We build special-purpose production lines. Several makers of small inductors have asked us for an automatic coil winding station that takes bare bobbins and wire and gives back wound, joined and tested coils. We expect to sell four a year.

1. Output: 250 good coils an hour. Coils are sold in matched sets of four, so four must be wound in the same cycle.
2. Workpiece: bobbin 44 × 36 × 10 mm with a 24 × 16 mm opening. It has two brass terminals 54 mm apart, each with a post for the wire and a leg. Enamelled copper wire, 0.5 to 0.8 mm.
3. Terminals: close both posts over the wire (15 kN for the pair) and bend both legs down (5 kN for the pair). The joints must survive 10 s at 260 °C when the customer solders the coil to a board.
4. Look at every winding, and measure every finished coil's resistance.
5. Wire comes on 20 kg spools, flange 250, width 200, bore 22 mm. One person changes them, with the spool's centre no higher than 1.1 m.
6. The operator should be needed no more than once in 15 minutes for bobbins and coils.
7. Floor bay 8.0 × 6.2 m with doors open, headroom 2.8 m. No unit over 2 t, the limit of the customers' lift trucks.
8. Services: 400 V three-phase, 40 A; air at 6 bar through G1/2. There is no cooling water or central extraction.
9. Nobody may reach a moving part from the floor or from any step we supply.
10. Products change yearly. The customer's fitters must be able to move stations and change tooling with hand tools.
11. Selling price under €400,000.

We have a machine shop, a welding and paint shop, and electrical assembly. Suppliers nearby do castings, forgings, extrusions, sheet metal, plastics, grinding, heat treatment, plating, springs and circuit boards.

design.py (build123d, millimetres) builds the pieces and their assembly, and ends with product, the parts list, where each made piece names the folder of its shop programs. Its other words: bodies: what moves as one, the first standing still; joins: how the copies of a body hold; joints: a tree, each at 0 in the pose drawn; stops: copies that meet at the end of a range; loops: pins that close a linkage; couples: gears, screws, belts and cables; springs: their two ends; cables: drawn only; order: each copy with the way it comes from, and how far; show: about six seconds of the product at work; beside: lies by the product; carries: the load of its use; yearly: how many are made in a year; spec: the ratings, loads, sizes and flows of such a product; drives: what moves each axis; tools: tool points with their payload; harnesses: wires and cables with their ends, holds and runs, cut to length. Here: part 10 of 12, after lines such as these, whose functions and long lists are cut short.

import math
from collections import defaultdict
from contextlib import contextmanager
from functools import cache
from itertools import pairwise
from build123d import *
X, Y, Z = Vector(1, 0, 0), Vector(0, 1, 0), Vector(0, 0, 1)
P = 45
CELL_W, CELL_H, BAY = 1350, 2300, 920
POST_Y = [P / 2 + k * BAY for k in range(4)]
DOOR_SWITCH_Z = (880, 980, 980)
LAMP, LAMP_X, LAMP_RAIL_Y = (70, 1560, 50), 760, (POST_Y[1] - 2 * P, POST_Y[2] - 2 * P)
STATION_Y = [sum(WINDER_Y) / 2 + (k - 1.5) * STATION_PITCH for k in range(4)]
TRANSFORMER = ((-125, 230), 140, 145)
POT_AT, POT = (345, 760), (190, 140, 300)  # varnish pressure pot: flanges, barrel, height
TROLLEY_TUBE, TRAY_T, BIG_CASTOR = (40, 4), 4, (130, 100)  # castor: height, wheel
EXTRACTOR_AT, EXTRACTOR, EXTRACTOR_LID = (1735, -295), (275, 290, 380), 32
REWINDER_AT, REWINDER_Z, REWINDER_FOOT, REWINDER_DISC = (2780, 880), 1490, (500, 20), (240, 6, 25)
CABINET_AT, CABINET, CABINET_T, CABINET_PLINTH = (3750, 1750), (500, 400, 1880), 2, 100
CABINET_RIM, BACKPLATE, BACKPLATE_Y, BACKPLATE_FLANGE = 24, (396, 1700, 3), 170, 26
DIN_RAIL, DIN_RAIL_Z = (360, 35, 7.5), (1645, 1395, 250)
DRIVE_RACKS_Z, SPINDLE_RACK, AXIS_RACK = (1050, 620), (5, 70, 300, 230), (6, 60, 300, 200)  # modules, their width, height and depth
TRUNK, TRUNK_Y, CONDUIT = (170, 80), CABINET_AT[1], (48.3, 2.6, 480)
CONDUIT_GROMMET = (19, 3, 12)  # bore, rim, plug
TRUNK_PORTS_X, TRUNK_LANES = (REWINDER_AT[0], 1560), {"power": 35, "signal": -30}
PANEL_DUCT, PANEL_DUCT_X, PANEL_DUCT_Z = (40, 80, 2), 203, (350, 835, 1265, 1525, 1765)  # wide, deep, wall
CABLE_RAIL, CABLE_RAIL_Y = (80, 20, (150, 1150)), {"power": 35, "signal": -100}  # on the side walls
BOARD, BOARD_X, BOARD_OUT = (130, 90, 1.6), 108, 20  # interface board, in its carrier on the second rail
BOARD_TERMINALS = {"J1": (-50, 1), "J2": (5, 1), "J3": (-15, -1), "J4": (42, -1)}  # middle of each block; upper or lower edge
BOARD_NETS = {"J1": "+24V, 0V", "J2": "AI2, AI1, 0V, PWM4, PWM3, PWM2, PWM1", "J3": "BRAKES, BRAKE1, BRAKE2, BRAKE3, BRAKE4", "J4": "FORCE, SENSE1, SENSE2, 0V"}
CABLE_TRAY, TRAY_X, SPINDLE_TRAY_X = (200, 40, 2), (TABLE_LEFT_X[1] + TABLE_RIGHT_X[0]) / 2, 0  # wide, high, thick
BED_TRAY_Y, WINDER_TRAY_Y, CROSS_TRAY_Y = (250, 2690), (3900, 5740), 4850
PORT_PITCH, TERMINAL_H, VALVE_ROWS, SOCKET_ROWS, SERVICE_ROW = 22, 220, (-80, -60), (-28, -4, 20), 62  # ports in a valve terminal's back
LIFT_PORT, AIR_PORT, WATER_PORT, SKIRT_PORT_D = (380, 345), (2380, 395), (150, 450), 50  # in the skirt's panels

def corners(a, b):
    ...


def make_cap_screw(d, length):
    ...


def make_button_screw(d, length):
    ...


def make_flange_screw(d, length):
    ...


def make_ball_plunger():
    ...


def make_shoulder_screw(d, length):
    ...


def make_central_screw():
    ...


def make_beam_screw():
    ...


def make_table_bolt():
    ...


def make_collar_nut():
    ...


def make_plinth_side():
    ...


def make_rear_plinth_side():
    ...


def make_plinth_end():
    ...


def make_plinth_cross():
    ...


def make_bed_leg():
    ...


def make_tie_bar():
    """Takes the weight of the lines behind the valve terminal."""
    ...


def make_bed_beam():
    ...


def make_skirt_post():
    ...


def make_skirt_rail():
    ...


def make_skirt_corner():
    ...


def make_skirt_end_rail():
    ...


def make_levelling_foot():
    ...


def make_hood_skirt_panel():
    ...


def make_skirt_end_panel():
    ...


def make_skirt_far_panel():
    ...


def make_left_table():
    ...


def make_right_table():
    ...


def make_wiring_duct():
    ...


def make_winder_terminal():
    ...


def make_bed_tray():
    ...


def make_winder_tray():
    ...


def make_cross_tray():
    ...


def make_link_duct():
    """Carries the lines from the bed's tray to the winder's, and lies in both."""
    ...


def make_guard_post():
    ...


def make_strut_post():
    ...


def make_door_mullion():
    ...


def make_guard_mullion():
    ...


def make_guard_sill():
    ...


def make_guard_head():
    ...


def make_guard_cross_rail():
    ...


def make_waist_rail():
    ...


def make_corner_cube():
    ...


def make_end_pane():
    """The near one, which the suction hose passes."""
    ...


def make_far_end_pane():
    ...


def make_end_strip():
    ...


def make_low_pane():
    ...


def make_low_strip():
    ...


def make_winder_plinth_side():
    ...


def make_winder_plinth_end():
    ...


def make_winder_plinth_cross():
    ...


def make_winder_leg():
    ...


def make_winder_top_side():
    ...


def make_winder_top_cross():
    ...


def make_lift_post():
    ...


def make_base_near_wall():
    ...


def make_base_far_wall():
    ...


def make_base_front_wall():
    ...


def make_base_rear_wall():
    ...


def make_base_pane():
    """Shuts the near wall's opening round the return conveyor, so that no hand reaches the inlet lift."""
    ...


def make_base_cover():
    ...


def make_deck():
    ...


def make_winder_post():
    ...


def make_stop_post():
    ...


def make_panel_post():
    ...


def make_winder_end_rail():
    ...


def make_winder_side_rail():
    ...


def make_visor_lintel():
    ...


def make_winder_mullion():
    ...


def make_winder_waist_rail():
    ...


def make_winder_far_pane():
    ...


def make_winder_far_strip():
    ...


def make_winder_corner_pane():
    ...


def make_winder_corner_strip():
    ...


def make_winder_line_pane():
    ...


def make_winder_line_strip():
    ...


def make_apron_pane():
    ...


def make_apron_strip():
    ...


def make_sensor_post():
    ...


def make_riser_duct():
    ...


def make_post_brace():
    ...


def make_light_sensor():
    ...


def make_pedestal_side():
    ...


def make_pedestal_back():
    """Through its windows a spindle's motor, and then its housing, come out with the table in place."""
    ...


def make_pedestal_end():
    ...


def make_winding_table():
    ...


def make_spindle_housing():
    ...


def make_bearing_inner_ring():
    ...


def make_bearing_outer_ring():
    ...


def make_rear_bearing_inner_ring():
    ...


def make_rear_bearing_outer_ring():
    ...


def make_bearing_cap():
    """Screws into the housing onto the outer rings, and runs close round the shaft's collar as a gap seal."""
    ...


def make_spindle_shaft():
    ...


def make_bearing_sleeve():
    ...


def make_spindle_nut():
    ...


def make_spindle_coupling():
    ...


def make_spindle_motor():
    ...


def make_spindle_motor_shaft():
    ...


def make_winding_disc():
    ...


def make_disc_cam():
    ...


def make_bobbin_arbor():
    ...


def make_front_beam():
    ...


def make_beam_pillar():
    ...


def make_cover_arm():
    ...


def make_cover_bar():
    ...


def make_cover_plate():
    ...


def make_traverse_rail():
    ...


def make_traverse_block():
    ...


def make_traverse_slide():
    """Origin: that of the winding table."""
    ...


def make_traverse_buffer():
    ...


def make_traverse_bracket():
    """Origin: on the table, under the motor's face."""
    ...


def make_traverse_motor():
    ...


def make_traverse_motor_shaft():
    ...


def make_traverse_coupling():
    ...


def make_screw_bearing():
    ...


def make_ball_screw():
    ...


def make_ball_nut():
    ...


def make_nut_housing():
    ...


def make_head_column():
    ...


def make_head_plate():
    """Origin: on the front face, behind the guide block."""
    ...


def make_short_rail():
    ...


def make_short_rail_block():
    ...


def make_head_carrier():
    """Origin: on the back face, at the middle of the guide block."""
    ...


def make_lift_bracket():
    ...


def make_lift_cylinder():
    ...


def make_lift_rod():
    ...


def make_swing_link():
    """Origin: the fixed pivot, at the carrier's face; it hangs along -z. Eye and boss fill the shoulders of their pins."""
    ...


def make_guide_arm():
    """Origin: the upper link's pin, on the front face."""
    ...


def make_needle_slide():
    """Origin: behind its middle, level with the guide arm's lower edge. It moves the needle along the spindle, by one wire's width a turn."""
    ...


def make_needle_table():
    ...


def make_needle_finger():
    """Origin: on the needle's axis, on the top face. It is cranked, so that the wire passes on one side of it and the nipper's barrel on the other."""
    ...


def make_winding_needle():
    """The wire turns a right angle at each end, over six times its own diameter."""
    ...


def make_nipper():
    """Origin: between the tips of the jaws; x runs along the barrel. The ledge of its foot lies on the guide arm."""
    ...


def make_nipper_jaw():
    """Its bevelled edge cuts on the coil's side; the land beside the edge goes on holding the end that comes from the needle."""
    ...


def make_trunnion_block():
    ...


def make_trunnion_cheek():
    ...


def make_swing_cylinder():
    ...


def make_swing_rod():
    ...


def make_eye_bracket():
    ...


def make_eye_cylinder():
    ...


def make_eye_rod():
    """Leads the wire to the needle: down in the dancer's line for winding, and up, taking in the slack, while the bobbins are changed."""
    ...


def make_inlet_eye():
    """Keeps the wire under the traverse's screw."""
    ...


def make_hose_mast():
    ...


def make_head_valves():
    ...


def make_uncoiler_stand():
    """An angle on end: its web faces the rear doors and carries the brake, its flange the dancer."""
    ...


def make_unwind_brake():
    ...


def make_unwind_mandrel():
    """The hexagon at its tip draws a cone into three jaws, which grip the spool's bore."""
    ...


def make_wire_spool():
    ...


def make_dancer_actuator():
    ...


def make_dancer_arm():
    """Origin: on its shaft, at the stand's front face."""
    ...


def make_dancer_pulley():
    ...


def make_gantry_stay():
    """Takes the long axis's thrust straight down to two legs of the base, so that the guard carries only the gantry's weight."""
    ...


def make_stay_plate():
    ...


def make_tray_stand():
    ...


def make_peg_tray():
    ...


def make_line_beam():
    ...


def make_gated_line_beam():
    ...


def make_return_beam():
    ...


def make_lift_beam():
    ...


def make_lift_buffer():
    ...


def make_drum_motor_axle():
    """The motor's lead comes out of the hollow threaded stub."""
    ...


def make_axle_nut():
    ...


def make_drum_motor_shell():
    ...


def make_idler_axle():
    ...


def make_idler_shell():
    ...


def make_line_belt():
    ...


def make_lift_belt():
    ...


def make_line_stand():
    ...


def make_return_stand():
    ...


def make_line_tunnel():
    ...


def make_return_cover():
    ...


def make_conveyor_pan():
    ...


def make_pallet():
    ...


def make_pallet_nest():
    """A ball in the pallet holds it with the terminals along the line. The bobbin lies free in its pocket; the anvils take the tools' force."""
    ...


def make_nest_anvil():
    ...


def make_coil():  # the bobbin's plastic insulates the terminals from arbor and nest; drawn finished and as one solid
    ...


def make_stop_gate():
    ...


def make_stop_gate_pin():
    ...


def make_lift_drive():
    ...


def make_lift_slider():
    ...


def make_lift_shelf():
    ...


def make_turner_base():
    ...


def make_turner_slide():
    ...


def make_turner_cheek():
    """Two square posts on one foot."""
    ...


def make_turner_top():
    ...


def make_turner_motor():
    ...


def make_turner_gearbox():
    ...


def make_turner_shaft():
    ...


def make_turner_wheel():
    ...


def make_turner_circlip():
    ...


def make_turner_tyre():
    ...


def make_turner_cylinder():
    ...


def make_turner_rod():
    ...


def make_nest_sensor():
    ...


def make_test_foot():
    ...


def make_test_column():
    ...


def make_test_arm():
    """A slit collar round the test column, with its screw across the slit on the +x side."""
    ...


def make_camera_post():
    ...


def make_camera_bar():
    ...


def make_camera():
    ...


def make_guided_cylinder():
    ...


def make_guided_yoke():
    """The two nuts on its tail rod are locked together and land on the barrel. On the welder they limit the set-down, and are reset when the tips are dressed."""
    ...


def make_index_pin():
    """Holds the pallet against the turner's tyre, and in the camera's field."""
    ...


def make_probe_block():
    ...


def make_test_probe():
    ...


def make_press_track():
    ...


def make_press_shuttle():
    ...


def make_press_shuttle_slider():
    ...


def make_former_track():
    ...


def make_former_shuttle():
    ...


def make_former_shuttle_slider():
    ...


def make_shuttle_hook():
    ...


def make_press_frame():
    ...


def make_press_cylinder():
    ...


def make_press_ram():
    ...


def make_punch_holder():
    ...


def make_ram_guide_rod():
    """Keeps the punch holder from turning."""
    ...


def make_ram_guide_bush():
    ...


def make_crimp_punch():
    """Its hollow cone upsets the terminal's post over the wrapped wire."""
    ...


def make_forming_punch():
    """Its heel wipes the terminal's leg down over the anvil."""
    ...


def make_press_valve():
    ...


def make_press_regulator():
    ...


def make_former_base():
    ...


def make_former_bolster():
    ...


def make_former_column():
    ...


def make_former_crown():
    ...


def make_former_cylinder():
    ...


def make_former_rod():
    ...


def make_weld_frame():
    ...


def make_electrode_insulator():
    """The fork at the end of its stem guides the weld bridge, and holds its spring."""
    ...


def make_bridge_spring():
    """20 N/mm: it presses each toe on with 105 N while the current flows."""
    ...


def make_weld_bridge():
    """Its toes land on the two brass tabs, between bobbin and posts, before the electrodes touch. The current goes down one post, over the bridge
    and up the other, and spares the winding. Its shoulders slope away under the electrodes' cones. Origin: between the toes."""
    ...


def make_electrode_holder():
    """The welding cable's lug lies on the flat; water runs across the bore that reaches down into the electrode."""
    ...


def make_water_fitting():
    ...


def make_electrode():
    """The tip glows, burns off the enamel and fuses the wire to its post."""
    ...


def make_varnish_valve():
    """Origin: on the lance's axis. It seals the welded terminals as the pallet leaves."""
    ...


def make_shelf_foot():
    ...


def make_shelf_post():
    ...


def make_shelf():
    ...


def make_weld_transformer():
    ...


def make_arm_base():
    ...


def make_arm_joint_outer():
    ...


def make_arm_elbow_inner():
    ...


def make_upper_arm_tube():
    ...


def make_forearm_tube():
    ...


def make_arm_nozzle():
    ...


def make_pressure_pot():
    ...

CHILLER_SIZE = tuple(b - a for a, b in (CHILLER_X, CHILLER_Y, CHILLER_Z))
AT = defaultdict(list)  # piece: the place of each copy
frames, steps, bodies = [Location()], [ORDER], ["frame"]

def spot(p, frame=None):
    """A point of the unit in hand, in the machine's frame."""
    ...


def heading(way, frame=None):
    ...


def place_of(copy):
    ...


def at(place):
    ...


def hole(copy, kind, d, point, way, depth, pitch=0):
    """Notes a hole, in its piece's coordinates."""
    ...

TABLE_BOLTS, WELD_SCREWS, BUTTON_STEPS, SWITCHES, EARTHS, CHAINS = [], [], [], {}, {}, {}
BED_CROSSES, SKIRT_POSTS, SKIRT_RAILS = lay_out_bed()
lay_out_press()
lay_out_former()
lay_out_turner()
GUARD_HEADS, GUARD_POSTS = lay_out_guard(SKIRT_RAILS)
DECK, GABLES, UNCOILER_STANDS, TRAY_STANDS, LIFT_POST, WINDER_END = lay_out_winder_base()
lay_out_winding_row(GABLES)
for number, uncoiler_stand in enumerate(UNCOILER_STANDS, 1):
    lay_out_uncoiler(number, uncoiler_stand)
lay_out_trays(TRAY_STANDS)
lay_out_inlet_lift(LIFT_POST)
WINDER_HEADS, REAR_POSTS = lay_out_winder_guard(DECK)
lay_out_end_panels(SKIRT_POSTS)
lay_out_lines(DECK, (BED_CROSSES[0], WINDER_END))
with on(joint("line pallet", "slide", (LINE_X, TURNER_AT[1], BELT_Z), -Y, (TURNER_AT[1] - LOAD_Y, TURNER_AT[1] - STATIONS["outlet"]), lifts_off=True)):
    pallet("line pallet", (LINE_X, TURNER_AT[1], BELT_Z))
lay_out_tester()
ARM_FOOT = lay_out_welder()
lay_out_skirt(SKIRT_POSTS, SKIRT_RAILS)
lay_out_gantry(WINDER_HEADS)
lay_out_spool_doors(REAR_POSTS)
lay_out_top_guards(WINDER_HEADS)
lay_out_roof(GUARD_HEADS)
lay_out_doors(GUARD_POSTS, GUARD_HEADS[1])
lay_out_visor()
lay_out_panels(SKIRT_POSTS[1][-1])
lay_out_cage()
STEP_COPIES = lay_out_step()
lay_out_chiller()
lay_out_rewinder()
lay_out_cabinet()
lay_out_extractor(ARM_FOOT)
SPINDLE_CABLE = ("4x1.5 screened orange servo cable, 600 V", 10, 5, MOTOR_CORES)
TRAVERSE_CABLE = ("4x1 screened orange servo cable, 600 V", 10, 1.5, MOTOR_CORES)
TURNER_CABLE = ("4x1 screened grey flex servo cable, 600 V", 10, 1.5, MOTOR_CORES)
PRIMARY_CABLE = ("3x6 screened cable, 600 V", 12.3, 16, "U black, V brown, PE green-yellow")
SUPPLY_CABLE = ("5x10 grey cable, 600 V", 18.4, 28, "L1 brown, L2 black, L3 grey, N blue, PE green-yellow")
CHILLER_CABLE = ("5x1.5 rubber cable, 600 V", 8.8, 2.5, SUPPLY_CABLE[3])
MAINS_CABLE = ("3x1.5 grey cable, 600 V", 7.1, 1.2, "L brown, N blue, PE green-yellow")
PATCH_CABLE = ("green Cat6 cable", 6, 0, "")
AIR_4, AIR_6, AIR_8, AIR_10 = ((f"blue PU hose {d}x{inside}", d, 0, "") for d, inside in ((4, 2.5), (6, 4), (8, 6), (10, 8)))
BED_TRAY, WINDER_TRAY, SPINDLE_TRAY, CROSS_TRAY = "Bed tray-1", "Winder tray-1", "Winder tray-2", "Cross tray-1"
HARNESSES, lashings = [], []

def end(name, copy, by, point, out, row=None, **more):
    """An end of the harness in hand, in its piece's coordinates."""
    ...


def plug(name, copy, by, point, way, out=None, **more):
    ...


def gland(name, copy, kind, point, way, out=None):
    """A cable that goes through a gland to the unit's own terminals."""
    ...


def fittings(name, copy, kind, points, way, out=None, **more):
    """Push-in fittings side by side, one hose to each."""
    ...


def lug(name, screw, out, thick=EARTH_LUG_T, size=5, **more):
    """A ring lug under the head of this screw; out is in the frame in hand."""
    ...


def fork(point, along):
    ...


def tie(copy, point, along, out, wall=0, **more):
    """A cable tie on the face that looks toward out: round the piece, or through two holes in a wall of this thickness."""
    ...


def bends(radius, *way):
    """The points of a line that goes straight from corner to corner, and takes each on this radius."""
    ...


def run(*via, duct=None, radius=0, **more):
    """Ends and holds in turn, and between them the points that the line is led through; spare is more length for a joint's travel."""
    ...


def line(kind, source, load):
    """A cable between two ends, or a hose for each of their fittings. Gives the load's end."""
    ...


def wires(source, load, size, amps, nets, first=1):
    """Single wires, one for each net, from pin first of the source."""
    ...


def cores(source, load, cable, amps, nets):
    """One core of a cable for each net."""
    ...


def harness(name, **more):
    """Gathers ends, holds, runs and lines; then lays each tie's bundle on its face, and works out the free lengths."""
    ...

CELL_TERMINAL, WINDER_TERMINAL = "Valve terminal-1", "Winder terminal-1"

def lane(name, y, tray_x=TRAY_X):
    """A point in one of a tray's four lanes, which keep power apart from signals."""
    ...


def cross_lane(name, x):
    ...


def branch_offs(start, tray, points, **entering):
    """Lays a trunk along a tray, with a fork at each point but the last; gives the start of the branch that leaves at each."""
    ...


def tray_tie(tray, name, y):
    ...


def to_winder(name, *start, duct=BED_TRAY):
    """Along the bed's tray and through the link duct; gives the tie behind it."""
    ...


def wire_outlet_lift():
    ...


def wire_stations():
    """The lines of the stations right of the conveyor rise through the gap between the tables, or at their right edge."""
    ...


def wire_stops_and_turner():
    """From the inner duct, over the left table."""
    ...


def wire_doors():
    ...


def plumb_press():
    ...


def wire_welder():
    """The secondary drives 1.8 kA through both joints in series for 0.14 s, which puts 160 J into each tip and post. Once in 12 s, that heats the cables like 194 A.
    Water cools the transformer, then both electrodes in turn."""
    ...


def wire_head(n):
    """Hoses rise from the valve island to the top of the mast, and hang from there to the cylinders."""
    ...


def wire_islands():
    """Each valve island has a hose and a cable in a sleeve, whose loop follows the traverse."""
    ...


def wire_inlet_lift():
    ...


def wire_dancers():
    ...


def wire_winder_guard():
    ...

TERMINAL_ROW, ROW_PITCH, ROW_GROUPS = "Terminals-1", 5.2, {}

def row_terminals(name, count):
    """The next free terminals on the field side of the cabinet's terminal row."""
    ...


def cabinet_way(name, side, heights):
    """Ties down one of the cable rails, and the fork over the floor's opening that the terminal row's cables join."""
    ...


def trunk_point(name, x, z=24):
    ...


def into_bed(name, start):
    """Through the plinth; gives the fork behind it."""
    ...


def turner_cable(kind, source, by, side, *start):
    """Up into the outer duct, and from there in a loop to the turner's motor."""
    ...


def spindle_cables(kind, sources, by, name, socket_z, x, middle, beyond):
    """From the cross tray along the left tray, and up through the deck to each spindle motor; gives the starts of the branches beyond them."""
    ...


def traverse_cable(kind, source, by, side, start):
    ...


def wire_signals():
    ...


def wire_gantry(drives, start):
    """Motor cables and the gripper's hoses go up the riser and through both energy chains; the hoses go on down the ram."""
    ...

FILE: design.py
def wire_power():
    with harness("Power cables"):
        (upper, lower, floor), from_row = cabinet_way("power", 1, (700, 270))
        with at((*CABINET_AT, CABINET_PLINTH)):
            drives, y = [], CABLE_RAIL_Y["power"]
            for rack, (count, w, h, _), level, rail_tie in zip(RACKS, (SPINDLE_RACK, AXIS_RACK), DRIVE_RACKS_Z, (upper, lower)):
                for k in range(count - 1):
                    x = (k - (count - 1) / 2) * w
                    drives.append(plug(f"drive {len(drives) + 1}", rack, f"pluggable 5.08 {4 if len(drives) < 6 else 8}", (x, y - BACKPLATE_Y, -h / 2), -Z, row=Y))
                    way = [(x + 35, y - 4 * k, level - h / 2 - 70), (185, y - 11 * k, level - h / 2 - 115)]  # side by side under the rack
                    run(drives[-1], *way if x < 80 else [(150, y + 20, level - h / 2 - 105)], rail_tie)
            inverter = end("welding inverter", RACKS[1], "ferrule", (150, y - BACKPLATE_Y, -AXIS_RACK[2] / 2), -Z, Y, pitch=10)
            run(inverter, lower)
        rewinder, beside = (fork(trunk_point("power", x + 140), X) for x in TRUNK_PORTS_X)
        run(floor, trunk_point("power", CABINET_AT[0] + 50), rewinder, radius=90)
        run(rewinder, beside)
        x, y = REWINDER_AT
        post = [tie("Rewinder post-1", (x, y + TROLLEY_TUBE[0] / 2, z), Z, Y) for z in (200, 550, 900, 1250)]
        load = from_row(MAINS_CABLE, gland("rewinder", "Rewinder motor-1", MAINS_CABLE, (0, -55, -130), -Y, -X))
        run(rewinder, (x + 30, 1730, 55), (x, 1660, 25), (x, 1500, 5), (x, y + 380, 5), (x, y + 240, 30), (x, y + 60, 60), *post, load)
        load = from_row(MAINS_CABLE, gland("extractor", "Extractor-1", MAINS_CABLE, (-100, EXTRACTOR[1] / 2, 50), Y))
        run(beside, (1570, 1730, 55), *bends(100, (1540, 1660, 25), (1540, 1500, 5), (1560, 200, 5), (1620, -30, 15)), load)
        load = from_row(CHILLER_CABLE, gland("chiller", "Chiller-1", CHILLER_CABLE, (-380, CHILLER_SIZE[1] / 2, 70), Y, -Z))
        run(beside, (1590, 1730, 55), (1560, 1660, 25), (1565, 1500, 6), (1670, 700, 6), (1710, 505, 120), load)

        inside, left = into_bed("power", beside), fork((110, 1835, 420), (-1, 1, 4))
        run(inside, (950, 1800, 240), (700, 1810, 210), (300, 1820, 215), left)
        turner_cable(TURNER_CABLE, drives[5], "M23 6", -1, left)
        mullion = [tie("Door mullion-2", (P, POST_Y[2], z), Z, X) for z in (830, 1130, 1480, 1830, 2150)]
        roof = [tie("Guard cross rail-6", (x, LAMP_RAIL_Y[1], CELL_H - P), X, -Z) for x in (200, 560)]
        load = from_row(MAINS_CABLE, gland("lamp", "Cell lamp-1", MAINS_CABLE, (-LAMP[0] / 2, 600, -22), -X))
        run(left, (90, 1895, 560), (90, 1900, 690), mullion[0], (75, POST_Y[2], DOOR_SWITCH_Z[2]), *mullion[1:], (90, 1810, 2235), *roof, load)
        welder = tray_tie(BED_TRAY, "power", 850)
        load = gland("welding transformer", "Weld transformer-1", PRIMARY_CABLE, (170, TRANSFORMER[1] / 2, 100), Y, -Z)
        run(inside, (980, 1775, 215), (905, 1690, 225), lane("power", 1500), welder, duct=BED_TRAY)
        run(welder, (960, 720, 190), (1180, 630, 350), (1255, 600, 660), (1240, 570, 1050), line(PRIMARY_CABLE, inverter, load))

        earth = row_terminals("frames", 2)
        run(earth, floor)
        run(inside, (1090, 1840, 150), (1180, 1900, 135), wires(earth, lug("bed", EARTHS["bed"], -X), EARTH_WIRE, 0, "PE"))
        winder = to_winder("power", inside, (1000, 1795, 180), (910, 1860, 185), lane("power", 1990))
        run(winder, (880, 4130, 175), (780, 4130, 180), (712, 4140, 140), wires(earth, lug("winder", EARTHS["winder"], -Y), EARTH_WIRE, 0, "PE", 2))
        junction, middle = fork(lane("power", 4720), Y), fork(cross_lane("power", 150), X)
        run(winder, junction, duct=WINDER_TRAY)
        run(junction, cross_lane("power", lane("power", 0)[0]), middle, duct=CROSS_TRAY)
        traverse, = spindle_cables(SPINDLE_CABLE, drives, "M23 6", "signal", -120, 15, middle, (5350,))
        traverse_cable(TRAVERSE_CABLE, drives[4], "M23 6", 1, traverse)
        wire_gantry(drives[6:], junction)


def plumb_air():
    with harness("Air supply"):
        (y, z), kinds = AIR_PORT, {"cell": AIR_10, "winder": AIR_10, "press": AIR_10, "pot": AIR_6}
        outside, inside = fork((1340, y, z + 5), X), fork((900, y - 20, 205), X)
        outlets = {name: fittings(f"{name} outlet", "Air unit-1", kind, [(32 + u, -90, w)], -Y) for (name, kind), (u, w) in zip(kinds.items(), corners(26, 24))}
        for outlet, (u, w) in zip(outlets.values(), corners(26, 24)):
            run(outlet, (1386 + 0.6 * u, y + 32 - 0.4 * u, z + 3 + 0.7 * w), outside)
        run(outside, (1230, y, z - 15), (1030, y - 15, 235), inside)

        def supply(name, copy, point, way):
            return line(kinds[name], outlets[name], fittings(name, copy, kinds[name], [point], way))
        winder = to_winder("air", inside, (790, y + 10, 185), lane("air", 2490), duct=None)
        way = [*[lane("air", v) for v in (4300, 4550, 4650)], (768, 4740, 160), cross_lane("air", 715), cross_lane("air", 600), (505, CROSS_TRAY_Y - 20, 260), (492, CROSS_TRAY_Y + 45, 500)]
        run(winder, *way, supply("winder", WINDER_TERMINAL, (0, 45, SERVICE_ROW), X))
        press, onward = branch_offs((inside, (770, y - 30, 195), lane("air", 2220)), BED_TRAY, [lane("air", v) for v in (1920, 830)])
        run(*press, (820, 1800, 280), (TRAY_X, 1785, 620), (830, 1775, 800), (785, 1725, 1080), supply("press", "Press valve-1", (0, 22, -25), -Z))
        left = fork((330, 690, 300), (-2, 0, 1))
        run(*onward, (760, 720, 195), (600, 700, 215), left, radius=60)
        run(left, (180, 640, 385), supply("cell", CELL_TERMINAL, (0, 45, SERVICE_ROW), X))
        run(left, (240, 740, 440), (225, 780, 700), (215, 790, 950), (255, 800, 1075), (310, 802, 1070), supply("pot", "Pressure pot-1", (-20, 42, POT[2]), Z))


# ---------------------------------------------------------------- wiring inside the cabinet

RACKS, EARTH_WIRE = ("Spindle drives-1", "Axis drives-1"), "6 mm2 green-yellow"
FAN_CABLE = ("3x0.75 grey cable, 600 V", 6, "brown, blue, green-yellow")
PULSE_CABLE = ("5x0.34 screened cable", 5.8, "brown, white, green, yellow, grey")
KELVIN_CABLE = ("4x0.25 screened cable, twisted pairs", 5.5, "brown, green, yellow, white")


def into_duct(point, up):
    """From a device's terminals into the next duct above or below, whose fingers are broken out there."""
    x, y, z = point
    level = min((v for v in PANEL_DUCT_Z if (v - z) * up > 0), key=lambda v: abs(v - z))
    hole("Panel duct-1", "clear", 34, (x, y - 2, level), Z * -up, PANEL_DUCT[0] / 2)
    return [(x, y, level)]


def on_device(name, u, w, pitch=6):
    """Terminals in the top or bottom face of a device on the backplate."""
    copy, point, up = f"{name}-1", (u, -35 if name == "Terminals" else -52, w), math.copysign(1, w)
    return end(name.lower(), copy, "ferrule", point, Z * up, X, pitch=pitch), into_duct(spot(point, frames[-1].inverse() * place_of(copy)), up)


def on_row(group):
    return on_device("Terminals", ROW_GROUPS[group][0], 27.5, ROW_PITCH)


def on_board(ref):
    u, up = BOARD_TERMINALS[ref]
    HARNESSES[-1]["ends"]["board"] = {"board": "Interface board-1", "ref": ref, "out": heading(Z * up)}
    return "board", into_duct((BOARD_X + u, -BOARD_OUT - 6, DIN_RAIL_Z[1]), up)


def through_cover(name, z):
    """From the cabinet's left wall into the upright duct."""
    hole("Panel duct-1", "clear", 30, (-PANEL_DUCT_X, -PANEL_DUCT[1], z), Y, PANEL_DUCT[2])
    x, y, _ = spot(HARNESSES[-1]["ends"][name]["at"], frames[-1].inverse())
    return name, [(x, y + 25 * (name == "fan"), z), (-PANEL_DUCT_X, -PANEL_DUCT[1] - 30, z)]


def on_main_switch(u, z):
    return through_cover(end("main switch", "Main switch-1", "ferrule", (u, 35, -45), Y, X, pitch=11), z)


def earth_tab(name):
    return end(name, EARTHS[name], "spade 6.3", (4, 0, 5), X, Y)


@contextmanager
def panel_harness(name, after="Panel duct-1"):
    """The backplate is wired on the bench."""
    with harness(name, after=after), at((CABINET_AT[0], CABINET_AT[1] + BACKPLATE_Y, CABINET_PLINTH)):
        yield


def panel_wires(source, load, size, amps, nets, side=0):
    """Single wires or a cable along the ducts, by the left (-1) or right (1) upright one if they change rows."""
    (a, way_in), (b, way_out), depth = source, load, -14 - 13 * (len(HARNESSES) % 5)
    upright = [(side * PANEL_DUCT_X, depth, way[-1][2]) for way in (way_in, way_out)] if side else []
    run(a, *way_in, *upright, *way_out[::-1], (wires if isinstance(size, str) else cores)(a, b, size, amps, nets), duct="Panel duct-1")


def wire_cabinet():
    with at((*CABINET_AT, CABINET_PLINTH)):
        with harness("Supply"):
            source = "works supply"
            HARNESSES[-1]["ends"][source] = {"by": "open", "at": spot((0, -130, CABINET[2] + CABINET_T + CONDUIT[2] + CONDUIT_GROMMET[1])), "out": heading(-Z)}
            load = end("supply", "Main switch-1", "ferrule", (0, -35, -58), -Y, X, pitch=11)
            run(source, (0, -130, CABINET[2]), (-30, -120, 1770), (-125, -65, 1690), line(SUPPLY_CABLE, source, load))
        with harness("Cabinet earth"):
            earth = row_terminals("cabinet", 1)
            run(earth, (110, 145, 130), (40, 110, 70), (-20, 30, 30), wires(earth, earth_tab("cabinet"), EARTH_WIRE, 0, "PE"))
        with harness("Cabinet door earth"):
            earth, door = row_terminals("cabinet door", 1), earth_tab("cabinet door")
            plate = tie("Backplate-1", (130, BACKPLATE_Y, 130), Z, -Y, BACKPLATE[2])
            run(earth, plate)
            run(plate, (100, 120, 60), (-20, -70, 60), (-130, -170, 220), wires(earth, door, "4 mm2 flex green-yellow", 0, "PE"), spare=130)
        patches = (("controller", ("Controller-1", (50, -130, 15)), (RACKS[0], (-70, -SPINDLE_RACK[3], 110)), [(-50, -70, 1385), (-60, -135, 1240)]),
                   ("racks", (RACKS[0], (140, -SPINDLE_RACK[3], -110)), (RACKS[1], (150, -AXIS_RACK[3], 110)), [(143, -135, 890), (148, -115, 770)]))
        for name, a, b, way in patches:
            with harness(f"Fieldbus, {name}"):
                source, load = plug("out", a[0], "RJ45", a[1], -Y), plug("in", b[0], "RJ45", b[1], -Y)
                run(source, *way, line(PATCH_CABLE, source, load))
    mains, control = "1.5 mm2 600 V black", "0.75 mm2 blue"
    with panel_harness("Main switch to breakers", "Main switch handle-1"):
        panel_wires(on_main_switch(-11, 1420), on_device("Breakers", 27, 45, 18), "10 mm2 600 V black", 28, "L1, L2, L3", -1)
    with panel_harness("Neutral and earth", "Main switch handle-1"):
        panel_wires(on_main_switch(17, 1370), on_row("frames"), "10 mm2 600 V black", 2, "N, PE", -1)
    with panel_harness("Breaker to contactors"):
        panel_wires(on_device("Breakers", 27, -45, 18), on_device("Contactors", 22, -42.5, 12), "6 mm2 600 V black", 24, "1L1, 1L2, 1L3")
    with panel_harness("Contactors to drives"):
        panel_wires(on_device("Contactors", 67, -42.5, 12), on_device("Spindle drives", 140, 150, 10), "6 mm2 600 V black", 24, "1T1, 1T2, 1T3", 1)
    with panel_harness("Drives' earth"):
        panel_wires(on_row("cabinet"), on_device("Spindle drives", 160, -150), EARTH_WIRE, 0, "PE", 1)
    with panel_harness("DC link"):
        panel_wires(on_device("Spindle drives", 125, -150, 10), on_device("Axis drives", 30, 150, 10), "6 mm2 600 V black", 18, "DC+, DC-, PE")
    with panel_harness("Breaker to chiller"):
        panel_wires(on_device("Breakers", 81, -45, 18), on_row("chiller"), mains, 2.5, "chiller L1, chiller L2, chiller L3", 1)
    with panel_harness("Breaker to 24 V supply"):
        panel_wires(on_device("Breakers", 135, -45, 18), on_device("Power supply", 22, -62.5, 8), mains, 1, "3L1, 3L2, 3L3")
    with panel_harness("24 V supply's earth"):
        panel_wires(on_row("lamp"), on_device("Power supply", 52, -62.5), mains, 0, "PE", 1)
    with panel_harness("Breaker to 230 V terminals"):
        panel_wires(on_device("Breakers", 171, -45), on_row("rewinder"), mains, 2, "4L", 1)
    with panel_harness("Fan", "Main switch handle-1"):
        panel_wires(on_row("extractor"), through_cover(end("fan", "Filter fan-1", "spring", (45, 62.3, -30), Y, Z, pitch=5), 1720), FAN_CABLE, 0.1, "4L, N, PE", -1)
    with panel_harness("24 V to fuse terminals"):
        panel_wires(on_device("Power supply", 32, 62.5, 8), on_row("cell supply"), "4 mm2 blue", 18, "+24V, 0V", -1)
    with panel_harness("Controller supply"):
        panel_wires(on_row("flow switch"), on_device("Controller", 30, -72.5), control, 2, "+24V, 0V, flow switch 13, flow switch 14", -1)
    with panel_harness("Stop circuit"):
        nets = "+24V, 0V, stop 1 11, stop 2 12, stop 1 21, stop 2 22, dump valve A1, dump valve A2"  # the terminals' bridges put the two buttons in series
        panel_wires(on_row("stop 1"), on_device("Safety relay", 22, -50, 5), control, 0.5, nets, -1)
    with panel_harness("Contactor coils"):
        panel_wires(on_device("Safety relay", 11, 50, 4), on_device("Contactors", 45, 42.5), control, 0.3, "K1 coil, K2 coil, 0V, feedback out, feedback in", -1)
    with panel_harness("Doors shut"):
        panel_wires(on_device("Controller", 30, 72.5), on_device("Safety relay", 36, 50, 4), control, 0.02, "doors shut 1, doors shut 2, safe state")
    with panel_harness("Safe torque off"):
        panel_wires(on_device("Controller", 100, -72.5), on_device("Spindle drives", 70, 150), control, 2, "+24V, 0V, STO1, STO2")
    with panel_harness("Safe torque off, axes"):
        panel_wires(on_device("Spindle drives", -140, -150), on_device("Axis drives", -60, 150), control, 1, "+24V, 0V, STO1, STO2")
    with panel_harness("Board supply"):
        panel_wires(on_row("winder supply"), on_board("J1"), control, 2.2, BOARD_NETS["J1"], -1)
    with panel_harness("Board signals"):
        panel_wires(on_device("Controller", 105, 72.5, 5), on_board("J2"), "0.5 mm2 blue", 0.01, BOARD_NETS["J2"])
    with panel_harness("Board to brakes"):
        panel_wires(on_board("J3"), on_row("brake 2"), PULSE_CABLE, 2, BOARD_NETS["J3"], 1)
    with panel_harness("Board to probes"):
        panel_wires(on_board("J4"), on_row("probe 1"), KELVIN_CABLE, 0.1, BOARD_NETS["J4"], -1)


wire_outlet_lift()
wire_stations()
wire_stops_and_turner()
wire_doors()
plumb_press()
wire_welder()
wire_inlet_lift()
wire_islands()
for number in range(1, len(STATION_Y) + 1):
    wire_head(number)
wire_dancers()
wire_winder_guard()
wire_signals()
wire_power()
plumb_air()
wire_cabinet()

if __name__ == "__main__":
    assembly = Compound(children=[
        *[place * make_plinth_end() for place in AT["Plinth end"]],  # Plinth end
        *[place * make_plinth_side() for place in AT["Plinth side"]],  # Plinth side
        *[place * make_rear_plinth_side() for place in AT["Rear plinth side"]],  # Rear plinth side
        *[place * make_plinth_cross() for place in AT["Plinth cross"]],  # Plinth cross
        *[place * make_bed_tray() for place in AT["Bed tray"]],  # Bed tray
        *[place * make_flange_screw(5, 8) for place in AT["Flange screw M5x8"]],  # Flange screw M5x8
        *[place * make_bed_leg() for place in AT["Bed leg"]],  # Bed leg
        *[place * make_tie_bar() for place in AT["Tie bar"]],  # Tie bar
        *[place * make_bed_beam() for place in AT["Bed beam"]],  # Bed beam
        *[place * make_skirt_corner() for place in AT["Skirt corner"]],  # Skirt corner
        *[place * make_skirt_post() for place in AT["Skirt post"]],  # Skirt post
        *[place * make_skirt_rail() for place in AT["Skirt rail"]],  # Skirt rail
        *[place * make_skirt_end_rail() for place in AT["Skirt end rail"]],  # Skirt end rail
        *[place * make_levelling_foot() for place in AT["Levelling foot"]],  # Levelling foot
        *[place * make_left_table() for place in AT["Left table"]],  # Left table
        *[place * make_cap_screw(8, 35) for place in AT["Cap screw M8x35"]],  # Cap screw M8x35
        *[place * make_right_table() for place in AT["Right table"]],  # Right table
        *[place * make_wiring_duct() for place in AT["Wiring duct"]],  # Wiring duct
        *[place * make_button_screw(5, 10) for place in AT["Button screw M5x10"]],  # Button screw M5x10
        *[place * make_press_frame() for place in AT["Press frame"]],  # Press frame
        *[place * make_ram_guide_bush() for place in AT["Ram guide bush"]],  # Ram guide bush
        *[place * make_press_track() for place in AT["Press track"]],  # Press track
        *[place * make_press_shuttle() for place in AT["Press shuttle"]],  # Press shuttle
        *[place * make_press_shuttle_slider() for place in AT["Press shuttle slider"]],  # Press shuttle slider
        *[place * make_cap_screw(5, 20) for place in AT["Cap screw M5x20"]],  # Cap screw M5x20
        *[place * make_shuttle_hook() for place in AT["Shuttle hook"]],  # Shuttle hook
        *[place * make_press_cylinder() for place in AT["Press cylinder"]],  # Press cylinder
        *[place * make_press_ram() for place in AT["Press ram"]],  # Press ram
        *[place * make_cap_screw(10, 40) for place in AT["Cap screw M10x40"]],  # Cap screw M10x40
        *[place * make_punch_holder() for place in AT["Punch holder"]],  # Punch holder
        *[place * make_crimp_punch() for place in AT["Crimp punch"]],  # Crimp punch
        *[place * make_ram_guide_rod() for place in AT["Ram guide rod"]],  # Ram guide rod
        *[place * make_press_valve() for place in AT["Press valve"]],  # Press valve
        *[place * make_cap_screw(6, 35) for place in AT["Cap screw M6x35"]],  # Cap screw M6x35
        *[place * make_press_regulator() for place in AT["Press regulator"]],  # Press regulator
        *[place * make_pallet() for place in AT["Pallet"]],  # Pallet
        *[place * make_ball_plunger() for place in AT["Ball plunger"]],  # Ball plunger
        *[place * make_pallet_nest() for place in AT["Pallet nest"]],  # Pallet nest
        *[place * make_nest_anvil() for place in AT["Nest anvil"]],  # Nest anvil
        *[place * make_shoulder_screw(8, 6) for place in AT["Shoulder screw 8x6"]],  # Shoulder screw 8x6
        *[place * make_coil() for place in AT["Coil"]],  # Coil
        *[place * make_table_bolt() for place in AT["Table bolt"]],  # Table bolt
        *[place * make_collar_nut() for place in AT["Collar nut"]],  # Collar nut
        *[place * make_former_base() for place in AT["Former base"]],  # Former base
        *[place * make_former_bolster() for place in AT["Former bolster"]],  # Former bolster
        *[place * make_former_track() for place in AT["Former track"]],  # Former track
        *[place * make_cap_screw(8, 130) for place in AT["Cap screw M8x130"]],  # Cap screw M8x130
        *[place * make_former_shuttle() for place in AT["Former shuttle"]],  # Former shuttle
        *[place * make_former_shuttle_slider() for place in AT["Former shuttle slider"]],  # Former shuttle slider
        *[place * make_former_column() for place in AT["Former column"]],  # Former column
        *[place * make_former_crown() for place in AT["Former crown"]],  # Former crown
        *[place * make_former_cylinder() for place in AT["Former cylinder"]],  # Former cylinder
        *[place * make_former_rod() for place in AT["Former rod"]],  # Former rod
        *[place * make_cap_screw(12, 55) for place in AT["Cap screw M12x55"]],  # Cap screw M12x55
        *[place * make_forming_punch() for place in AT["Forming punch"]],  # Forming punch
        *[place * make_turner_base() for place in AT["Turner base"]],  # Turner base
        *[place * make_short_rail() for place in AT["Short rail"]],  # Short rail
        *[place * make_short_rail_block() for place in AT["Short rail block"]],  # Short rail block
        *[place * make_cap_screw(4, 16) for place in AT["Cap screw M4x16"]],  # Cap screw M4x16
        *[place * make_turner_slide() for place in AT["Turner slide"]],  # Turner slide
        *[place * make_nest_sensor() for place in AT["Nest sensor"]],  # Nest sensor
        *[place * make_turner_cheek() for place in AT["Turner cheek"]],  # Turner cheek
        *[place * make_cap_screw(8, 25) for place in AT["Cap screw M8x25"]],  # Cap screw M8x25
        *[place * make_turner_top() for place in AT["Turner top"]],  # Turner top
        *[place * make_turner_gearbox() for place in AT["Turner gearbox"]],  # Turner gearbox
        *[place * make_turner_shaft() for place in AT["Turner shaft"]],  # Turner shaft
        *[place * make_turner_motor() for place in AT["Turner motor"]],  # Turner motor
        *[place * make_button_screw(5, 14) for place in AT["Button screw M5x14"]],  # Button screw M5x14
        *[place * make_turner_wheel() for place in AT["Turner wheel"]],  # Turner wheel
        *[place * make_turner_tyre() for place in AT["Turner tyre"]],  # Turner tyre
        *[place * make_turner_circlip() for place in AT["Turner circlip"]],  # Turner circlip
        *[place * make_cap_screw(8, 20) for place in AT["Cap screw M8x20"]],  # Cap screw M8x20
        *[place * make_turner_cylinder() for place in AT["Turner cylinder"]],  # Turner cylinder
        *[place * make_turner_rod() for place in AT["Turner rod"]],  # Turner rod
        *[place * make_cap_screw(5, 40) for place in AT["Cap screw M5x40"]],  # Cap screw M5x40
        *[place * make_guard_sill() for place in AT["Guard sill"]],  # Guard sill
        *[place * make_guard_head() for place in AT["Guard head"]],  # Guard head
        *[place * make_door_mullion() for place in AT["Door mullion"]],  # Door mullion
        *[place * make_central_screw() for place in AT["Central screw"]],  # Central screw
        *[place * make_corner_cube() for place in AT["Corner cube"]],  # Corner cube
        *[place * make_guard_post() for place in AT["Guard post"]],  # Guard post
        *[place * make_cap_screw(6, 80) for place in AT["Cap screw M6x80"]],  # Cap screw M6x80
        *[place * make_guard_cross_rail() for place in AT["Guard cross rail"]],  # Guard cross rail
        *[place * make_end_pane() for place in AT["End pane"]],  # End pane
        *[place * make_end_strip() for place in AT["End strip"]],  # End strip
        *[place * make_far_end_pane() for place in AT["Far end pane"]],  # Far end pane
        *[place * make_guard_mullion() for place in AT["Guard mullion"]],  # Guard mullion
        *[place * make_strut_post() for place in AT["Strut post"]],  # Strut post
        *[place * make_low_pane() for place in AT["Low pane"]],  # Low pane
        *[place * make_low_strip() for place in AT["Low strip"]],  # Low strip
        *[place * make_waist_rail() for place in AT["Waist rail"]],  # Waist rail
        *[place * make_winder_plinth_end() for place in AT["Winder plinth end"]],  # Winder plinth end
        *[place * make_winder_plinth_side() for place in AT["Winder plinth side"]],  # Winder plinth side
        *[place * make_winder_plinth_cross() for place in AT["Winder plinth cross"]],  # Winder plinth cross
        *[place * make_winder_tray() for place in AT["Winder tray"]],  # Winder tray
        *[place * make_cross_tray() for place in AT["Cross tray"]],  # Cross tray
        *[place * make_winder_leg() for place in AT["Winder leg"]],  # Winder leg
        *[place * make_winder_top_side() for place in AT["Winder top side"]],  # Winder top side
        *[place * make_winder_top_cross() for place in AT["Winder top cross"]],  # Winder top cross
        *[place * make_base_near_wall() for place in AT["Base near wall"]],  # Base near wall
        *[place * make_base_far_wall() for place in AT["Base far wall"]],  # Base far wall
        *[place * make_base_front_wall() for place in AT["Base front wall"]],  # Base front wall
        *[place * make_base_rear_wall() for place in AT["Base rear wall"]],  # Base rear wall
        *[place * make_lift_post() for place in AT["Lift post"]],  # Lift post
        *[place * make_deck() for place in AT["Deck"]],  # Deck
        *[place * make_pedestal_side() for place in AT["Pedestal side"]],  # Pedestal side
        *[place * make_pedestal_back() for place in AT["Pedestal back"]],  # Pedestal back
        *[place * make_pedestal_end() for place in AT["Pedestal end"]],  # Pedestal end
        *[place * make_uncoiler_stand() for place in AT["Uncoiler stand"]],  # Uncoiler stand
        *[place * make_gantry_stay() for place in AT["Gantry stay"]],  # Gantry stay
        *[place * make_stay_plate() for place in AT["Stay plate"]],  # Stay plate
        *[place * make_riser_duct() for place in AT["Riser duct"]],  # Riser duct
        *[place * make_tray_stand() for place in AT["Tray stand"]],  # Tray stand
        *[place * make_sensor_post() for place in AT["Sensor post"]],  # Sensor post
        *[place * make_post_brace() for place in AT["Post brace"]],  # Post brace
        *[place * make_link_duct() for place in AT["Link duct"]],  # Link duct
        *[place * make_winder_terminal() for place in AT["Winder terminal"]],  # Winder terminal
        *[place * make_light_sensor() for place in AT["Light sensor"]],  # Light sensor
        *[place * make_base_cover() for place in AT["Base cover"]],  # Base cover
        *[place * make_winding_table() for place in AT["Winding table"]],  # Winding table
        *[place * make_spindle_housing() for place in AT["Spindle housing"]],  # Spindle housing
        *[place * make_bearing_outer_ring() for place in AT["Bearing outer ring"]],  # Bearing outer ring
        *[place * make_bearing_inner_ring() for place in AT["Bearing inner ring"]],  # Bearing inner ring
        *[place * make_bearing_cap() for place in AT["Bearing cap"]],  # Bearing cap
        *[place * make_spindle_shaft() for place in AT["Spindle shaft"]],  # Spindle shaft
        *[place * make_bearing_sleeve() for place in AT["Bearing sleeve"]],  # Bearing sleeve
        *[place * make_rear_bearing_outer_ring() for place in AT["Rear bearing outer ring"]],  # Rear bearing outer ring
        *[place * make_rear_bearing_inner_ring() for place in AT["Rear bearing inner ring"]],  # Rear bearing inner ring
        *[place * make_spindle_nut() for place in AT["Spindle nut"]],  # Spindle nut
        *[place * make_spindle_coupling() for place in AT["Spindle coupling"]],  # Spindle coupling
        *[place * make_spindle_motor() for place in AT["Spindle motor"]],  # Spindle motor
        *[place * make_spindle_motor_shaft() for place in AT["Spindle motor shaft"]],  # Spindle motor shaft
        *[place * make_winding_disc() for place in AT["Winding disc"]],  # Winding disc
        *[place * make_bobbin_arbor() for place in AT["Bobbin arbor"]],  # Bobbin arbor
        *[place * make_button_screw(6, 25) for place in AT["Button screw M6x25"]],  # Button screw M6x25
        *[place * make_disc_cam() for place in AT["Disc cam"]],  # Disc cam
        *[place * make_button_screw(6, 14) for place in AT["Button screw M6x14"]],  # Button screw M6x14
        *[place * make_beam_pillar() for place in AT["Beam pillar"]],  # Beam pillar
        *[place * make_front_beam() for place in AT["Front beam"]],  # Front beam
        *[place * make_beam_screw() for place in AT["Beam screw"]],  # Beam screw
        *[place * make_traverse_rail() for place in AT["Traverse rail"]],  # Traverse rail
        *[place * make_traverse_block() for place in AT["Traverse block"]],  # Traverse block
        *[place * make_traverse_buffer() for place in AT["Traverse buffer"]],  # Traverse buffer
        *[place * make_traverse_slide() for place in AT["Traverse slide"]],  # Traverse slide
        *[place * make_traverse_bracket() for place in AT["Traverse bracket"]],  # Traverse bracket
        *[place * make_ball_screw() for place in AT["Ball screw"]],  # Ball screw
        *[place * make_ball_nut() for place in AT["Ball nut"]],  # Ball nut
        *[place * make_screw_bearing() for place in AT["Screw bearing"]],  # Screw bearing
        *[place * make_traverse_coupling() for place in AT["Traverse coupling"]],  # Traverse coupling
        *[place * make_traverse_motor() for place in AT["Traverse motor"]],  # Traverse motor
        *[place * make_traverse_motor_shaft() for place in AT["Traverse motor shaft"]],  # Traverse motor shaft
        *[place * make_nut_housing() for place in AT["Nut housing"]],  # Nut housing
        *[place * make_cover_plate() for place in AT["Cover plate"]],  # Cover plate
        *[place * make_cover_bar() for place in AT["Cover bar"]],  # Cover bar
        *[place * make_cover_arm() for place in AT["Cover arm"]],  # Cover arm
        *[place * make_head_column() for place in AT["Head column"]],  # Head column
        *[place * make_head_plate() for place in AT["Head plate"]],  # Head plate
        *[place * make_head_carrier() for place in AT["Head carrier"]],  # Head carrier
        *[place * make_lift_bracket() for place in AT["Lift bracket"]],  # Lift bracket
        *[place * make_cap_screw(6, 25) for place in AT["Cap screw M6x25"]],  # Cap screw M6x25
        *[place * make_lift_cylinder() for place in AT["Lift cylinder"]],  # Lift cylinder
        *[place * make_lift_rod() for place in AT["Lift rod"]],  # Lift rod
        *[place * make_swing_link() for place in AT["Swing link"]],  # Swing link
        *[place * make_shoulder_screw(8, 35) for place in AT["Shoulder screw 8x35"]],  # Shoulder screw 8x35
        *[place * make_guide_arm() for place in AT["Guide arm"]],  # Guide arm
        *[place * make_shoulder_screw(8, 20) for place in AT["Shoulder screw 8x20"]],  # Shoulder screw 8x20
        *[place * make_nipper() for place in AT["Nipper"]],  # Nipper
        *[place * make_nipper_jaw() for place in AT["Nipper jaw"]],  # Nipper jaw
        *[place * make_needle_slide() for place in AT["Needle slide"]],  # Needle slide

        *[place * make_needle_table() for place in AT["Needle table"]],  # Needle table
        *[place * make_needle_finger() for place in AT["Needle finger"]],  # Needle finger
        *[place * make_winding_needle() for place in AT["Winding needle"]],  # Winding needle
        *[place * make_trunnion_block() for place in AT["Trunnion block"]],  # Trunnion block
        *[place * make_swing_cylinder() for place in AT["Swing cylinder"]],  # Swing cylinder
        *[place * make_swing_rod() for place in AT["Swing rod"]],  # Swing rod
        *[place * make_shoulder_screw(8, 30) for place in AT["Shoulder screw 8x30"]],  # Shoulder screw 8x30
        *[place * make_trunnion_cheek() for place in AT["Trunnion cheek"]],  # Trunnion cheek
        *[place * make_cap_screw(6, 40) for place in AT["Cap screw M6x40"]],  # Cap screw M6x40
        *[place * make_eye_bracket() for place in AT["Eye bracket"]],  # Eye bracket
        *[place * make_eye_cylinder() for place in AT["Eye cylinder"]],  # Eye cylinder
        *[place * make_eye_rod() for place in AT["Eye rod"]],  # Eye rod
        *[place * make_inlet_eye() for place in AT["Inlet eye"]],  # Inlet eye
        *[place * make_hose_mast() for place in AT["Hose mast"]],  # Hose mast
        *[place * make_head_valves() for place in AT["Head valves"]],  # Head valves
        *[place * make_unwind_brake() for place in AT["Unwind brake"]],  # Unwind brake
        *[place * make_unwind_mandrel() for place in AT["Unwind mandrel"]],  # Unwind mandrel
        *[place * make_dancer_actuator() for place in AT["Dancer actuator"]],  # Dancer actuator
        *[place * make_dancer_arm() for place in AT["Dancer arm"]],  # Dancer arm
        *[place * make_dancer_pulley() for place in AT["Dancer pulley"]],  # Dancer pulley
        *[place * make_wire_spool() for place in AT["Wire spool"]],  # Wire spool
        *[place * make_peg_tray() for place in AT["Peg tray"]],  # Peg tray
        *[place * make_probe_block() for place in AT["Probe block"]],  # Probe block
        *[place * make_flange_screw(6, 25) for place in AT["Flange screw M6x25"]],  # Flange screw M6x25
        *[place * make_test_probe() for place in AT["Test probe"]],  # Test probe
        *[place * make_lift_drive() for place in AT["Lift drive"]],  # Lift drive
        *[place * make_lift_slider() for place in AT["Lift slider"]],  # Lift slider
        *[place * make_lift_beam() for place in AT["Lift beam"]],  # Lift beam
        *[place * make_drum_motor_axle() for place in AT["Drum motor axle"]],  # Drum motor axle
        *[place * make_drum_motor_shell() for place in AT["Drum motor shell"]],  # Drum motor shell
        *[place * make_idler_axle() for place in AT["Idler axle"]],  # Idler axle
        *[place * make_idler_shell() for place in AT["Idler shell"]],  # Idler shell
        *[place * make_lift_belt() for place in AT["Lift belt"]],  # Lift belt
        *[place * make_axle_nut() for place in AT["Axle nut"]],  # Axle nut
        *[place * make_lift_shelf() for place in AT["Lift shelf"]],  # Lift shelf
        *[place * make_lift_buffer() for place in AT["Lift buffer"]],  # Lift buffer
        *[place * make_stop_post() for place in AT["Stop post"]],  # Stop post
        *[place * make_winder_post() for place in AT["Winder post"]],  # Winder post
        *[place * make_winder_end_rail() for place in AT["Winder end rail"]],  # Winder end rail
        *[place * make_winder_mullion() for place in AT["Winder mullion"]],  # Winder mullion
        *[place * make_winder_corner_pane() for place in AT["Winder corner pane"]],  # Winder corner pane
        *[place * make_winder_corner_strip() for place in AT["Winder corner strip"]],  # Winder corner strip
        *[place * make_winder_line_pane() for place in AT["Winder line pane"]],  # Winder line pane
        *[place * make_winder_line_strip() for place in AT["Winder line strip"]],  # Winder line strip
        *[place * make_panel_post() for place in AT["Panel post"]],  # Panel post
        *[place * make_winder_far_pane() for place in AT["Winder far pane"]],  # Winder far pane
        *[place * make_winder_far_strip() for place in AT["Winder far strip"]],  # Winder far strip
        *[place * make_winder_side_rail() for place in AT["Winder side rail"]],  # Winder side rail
        *[place * make_apron_pane() for place in AT["Apron pane"]],  # Apron pane
        *[place * make_apron_strip() for place in AT["Apron strip"]],  # Apron strip
        *[place * make_winder_waist_rail() for place in AT["Winder waist rail"]],  # Winder waist rail
        *[place * make_visor_lintel() for place in AT["Visor lintel"]],  # Visor lintel
        *[place * make_skirt_end_panel() for place in AT["Skirt end panel"]],  # Skirt end panel
        *[place * make_skirt_far_panel() for place in AT["Skirt far panel"]],  # Skirt far panel
        *[place * make_line_stand() for place in AT["Line stand"]],  # Line stand
        *[place * make_flange_screw(8, 30) for place in AT["Flange screw M8x30"]],  # Flange screw M8x30
        *[place * make_return_stand() for place in AT["Return stand"]],  # Return stand
        *[place * make_base_pane() for place in AT["Base pane"]],  # Base pane
        *[place * make_return_beam() for place in AT["Return beam"]],  # Return beam
        *[place * make_line_belt() for place in AT["Line belt"]],  # Line belt
        *[place * make_stop_gate() for place in AT["Stop gate"]],  # Stop gate
        *[place * make_stop_gate_pin() for place in AT["Stop gate pin"]],  # Stop gate pin
        *[place * make_conveyor_pan() for place in AT["Conveyor pan"]],  # Conveyor pan
        *[place * make_return_cover() for place in AT["Return cover"]],  # Return cover
        *[place * make_line_beam() for place in AT["Line beam"]],  # Line beam
        *[place * make_gated_line_beam() for place in AT["Gated line beam"]],  # Gated line beam
        *[place * make_line_tunnel() for place in AT["Line tunnel"]],  # Line tunnel
        *[place * make_test_foot() for place in AT["Test foot"]],  # Test foot
        *[place * make_test_column() for place in AT["Test column"]],  # Test column
        *[place * make_camera_post() for place in AT["Camera post"]],  # Camera post
        *[place * make_camera_bar() for place in AT["Camera bar"]],  # Camera bar
        *[place * make_camera() for place in AT["Camera"]],  # Camera
        *[place * make_test_arm() for place in AT["Test arm"]],  # Test arm
        *[place * make_guided_cylinder() for place in AT["Guided cylinder"]],  # Guided cylinder
        *[place * make_guided_yoke() for place in AT["Guided yoke"]],  # Guided yoke
        *[place * make_index_pin() for place in AT["Index pin"]],  # Index pin
        *[place * make_weld_frame() for place in AT["Weld frame"]],  # Weld frame
        *[place * make_electrode_insulator() for place in AT["Electrode insulator"]],  # Electrode insulator
        *[place * make_flange_screw(6, 40) for place in AT["Flange screw M6x40"]],  # Flange screw M6x40
        *[place * make_electrode_holder() for place in AT["Electrode holder"]],  # Electrode holder
        *[place * make_water_fitting() for place in AT["Water fitting"]],  # Water fitting
        *[place * make_electrode() for place in AT["Electrode"]],  # Electrode
        *[place * make_bridge_spring() for place in AT["Bridge spring"]],  # Bridge spring
        *[place * make_weld_bridge() for place in AT["Weld bridge"]],  # Weld bridge
        *[place * make_varnish_valve() for place in AT["Varnish valve"]],  # Varnish valve
        *[place * make_shelf_foot() for place in AT["Shelf foot"]],  # Shelf foot
        *[place * make_shelf_post() for place in AT["Shelf post"]],  # Shelf post
        *[place * make_shelf() for place in AT["Shelf"]],  # Shelf
        *[place * make_weld_transformer() for place in AT["Weld transformer"]],  # Weld transformer
        *[place * make_arm_base() for place in AT["Arm base"]],  # Arm base
        *[place * make_arm_joint_outer() for place in AT["Arm joint outer"]],  # Arm joint outer
        *[place * make_upper_arm_tube() for place in AT["Upper arm tube"]],  # Upper arm tube
        *[place * make_arm_elbow_inner() for place in AT["Arm elbow inner"]],  # Arm elbow inner
        *[place * make_forearm_tube() for place in AT["Forearm tube"]],  # Forearm tube
        *[place * make_arm_nozzle() for place in AT["Arm nozzle"]],  # Arm nozzle
        *[place * make_pressure_pot() for place in AT["Pressure pot"]],  # Pressure pot
        *[place * make_hood_skirt_panel() for place in AT["Hood skirt panel"]],  # Hood skirt panel
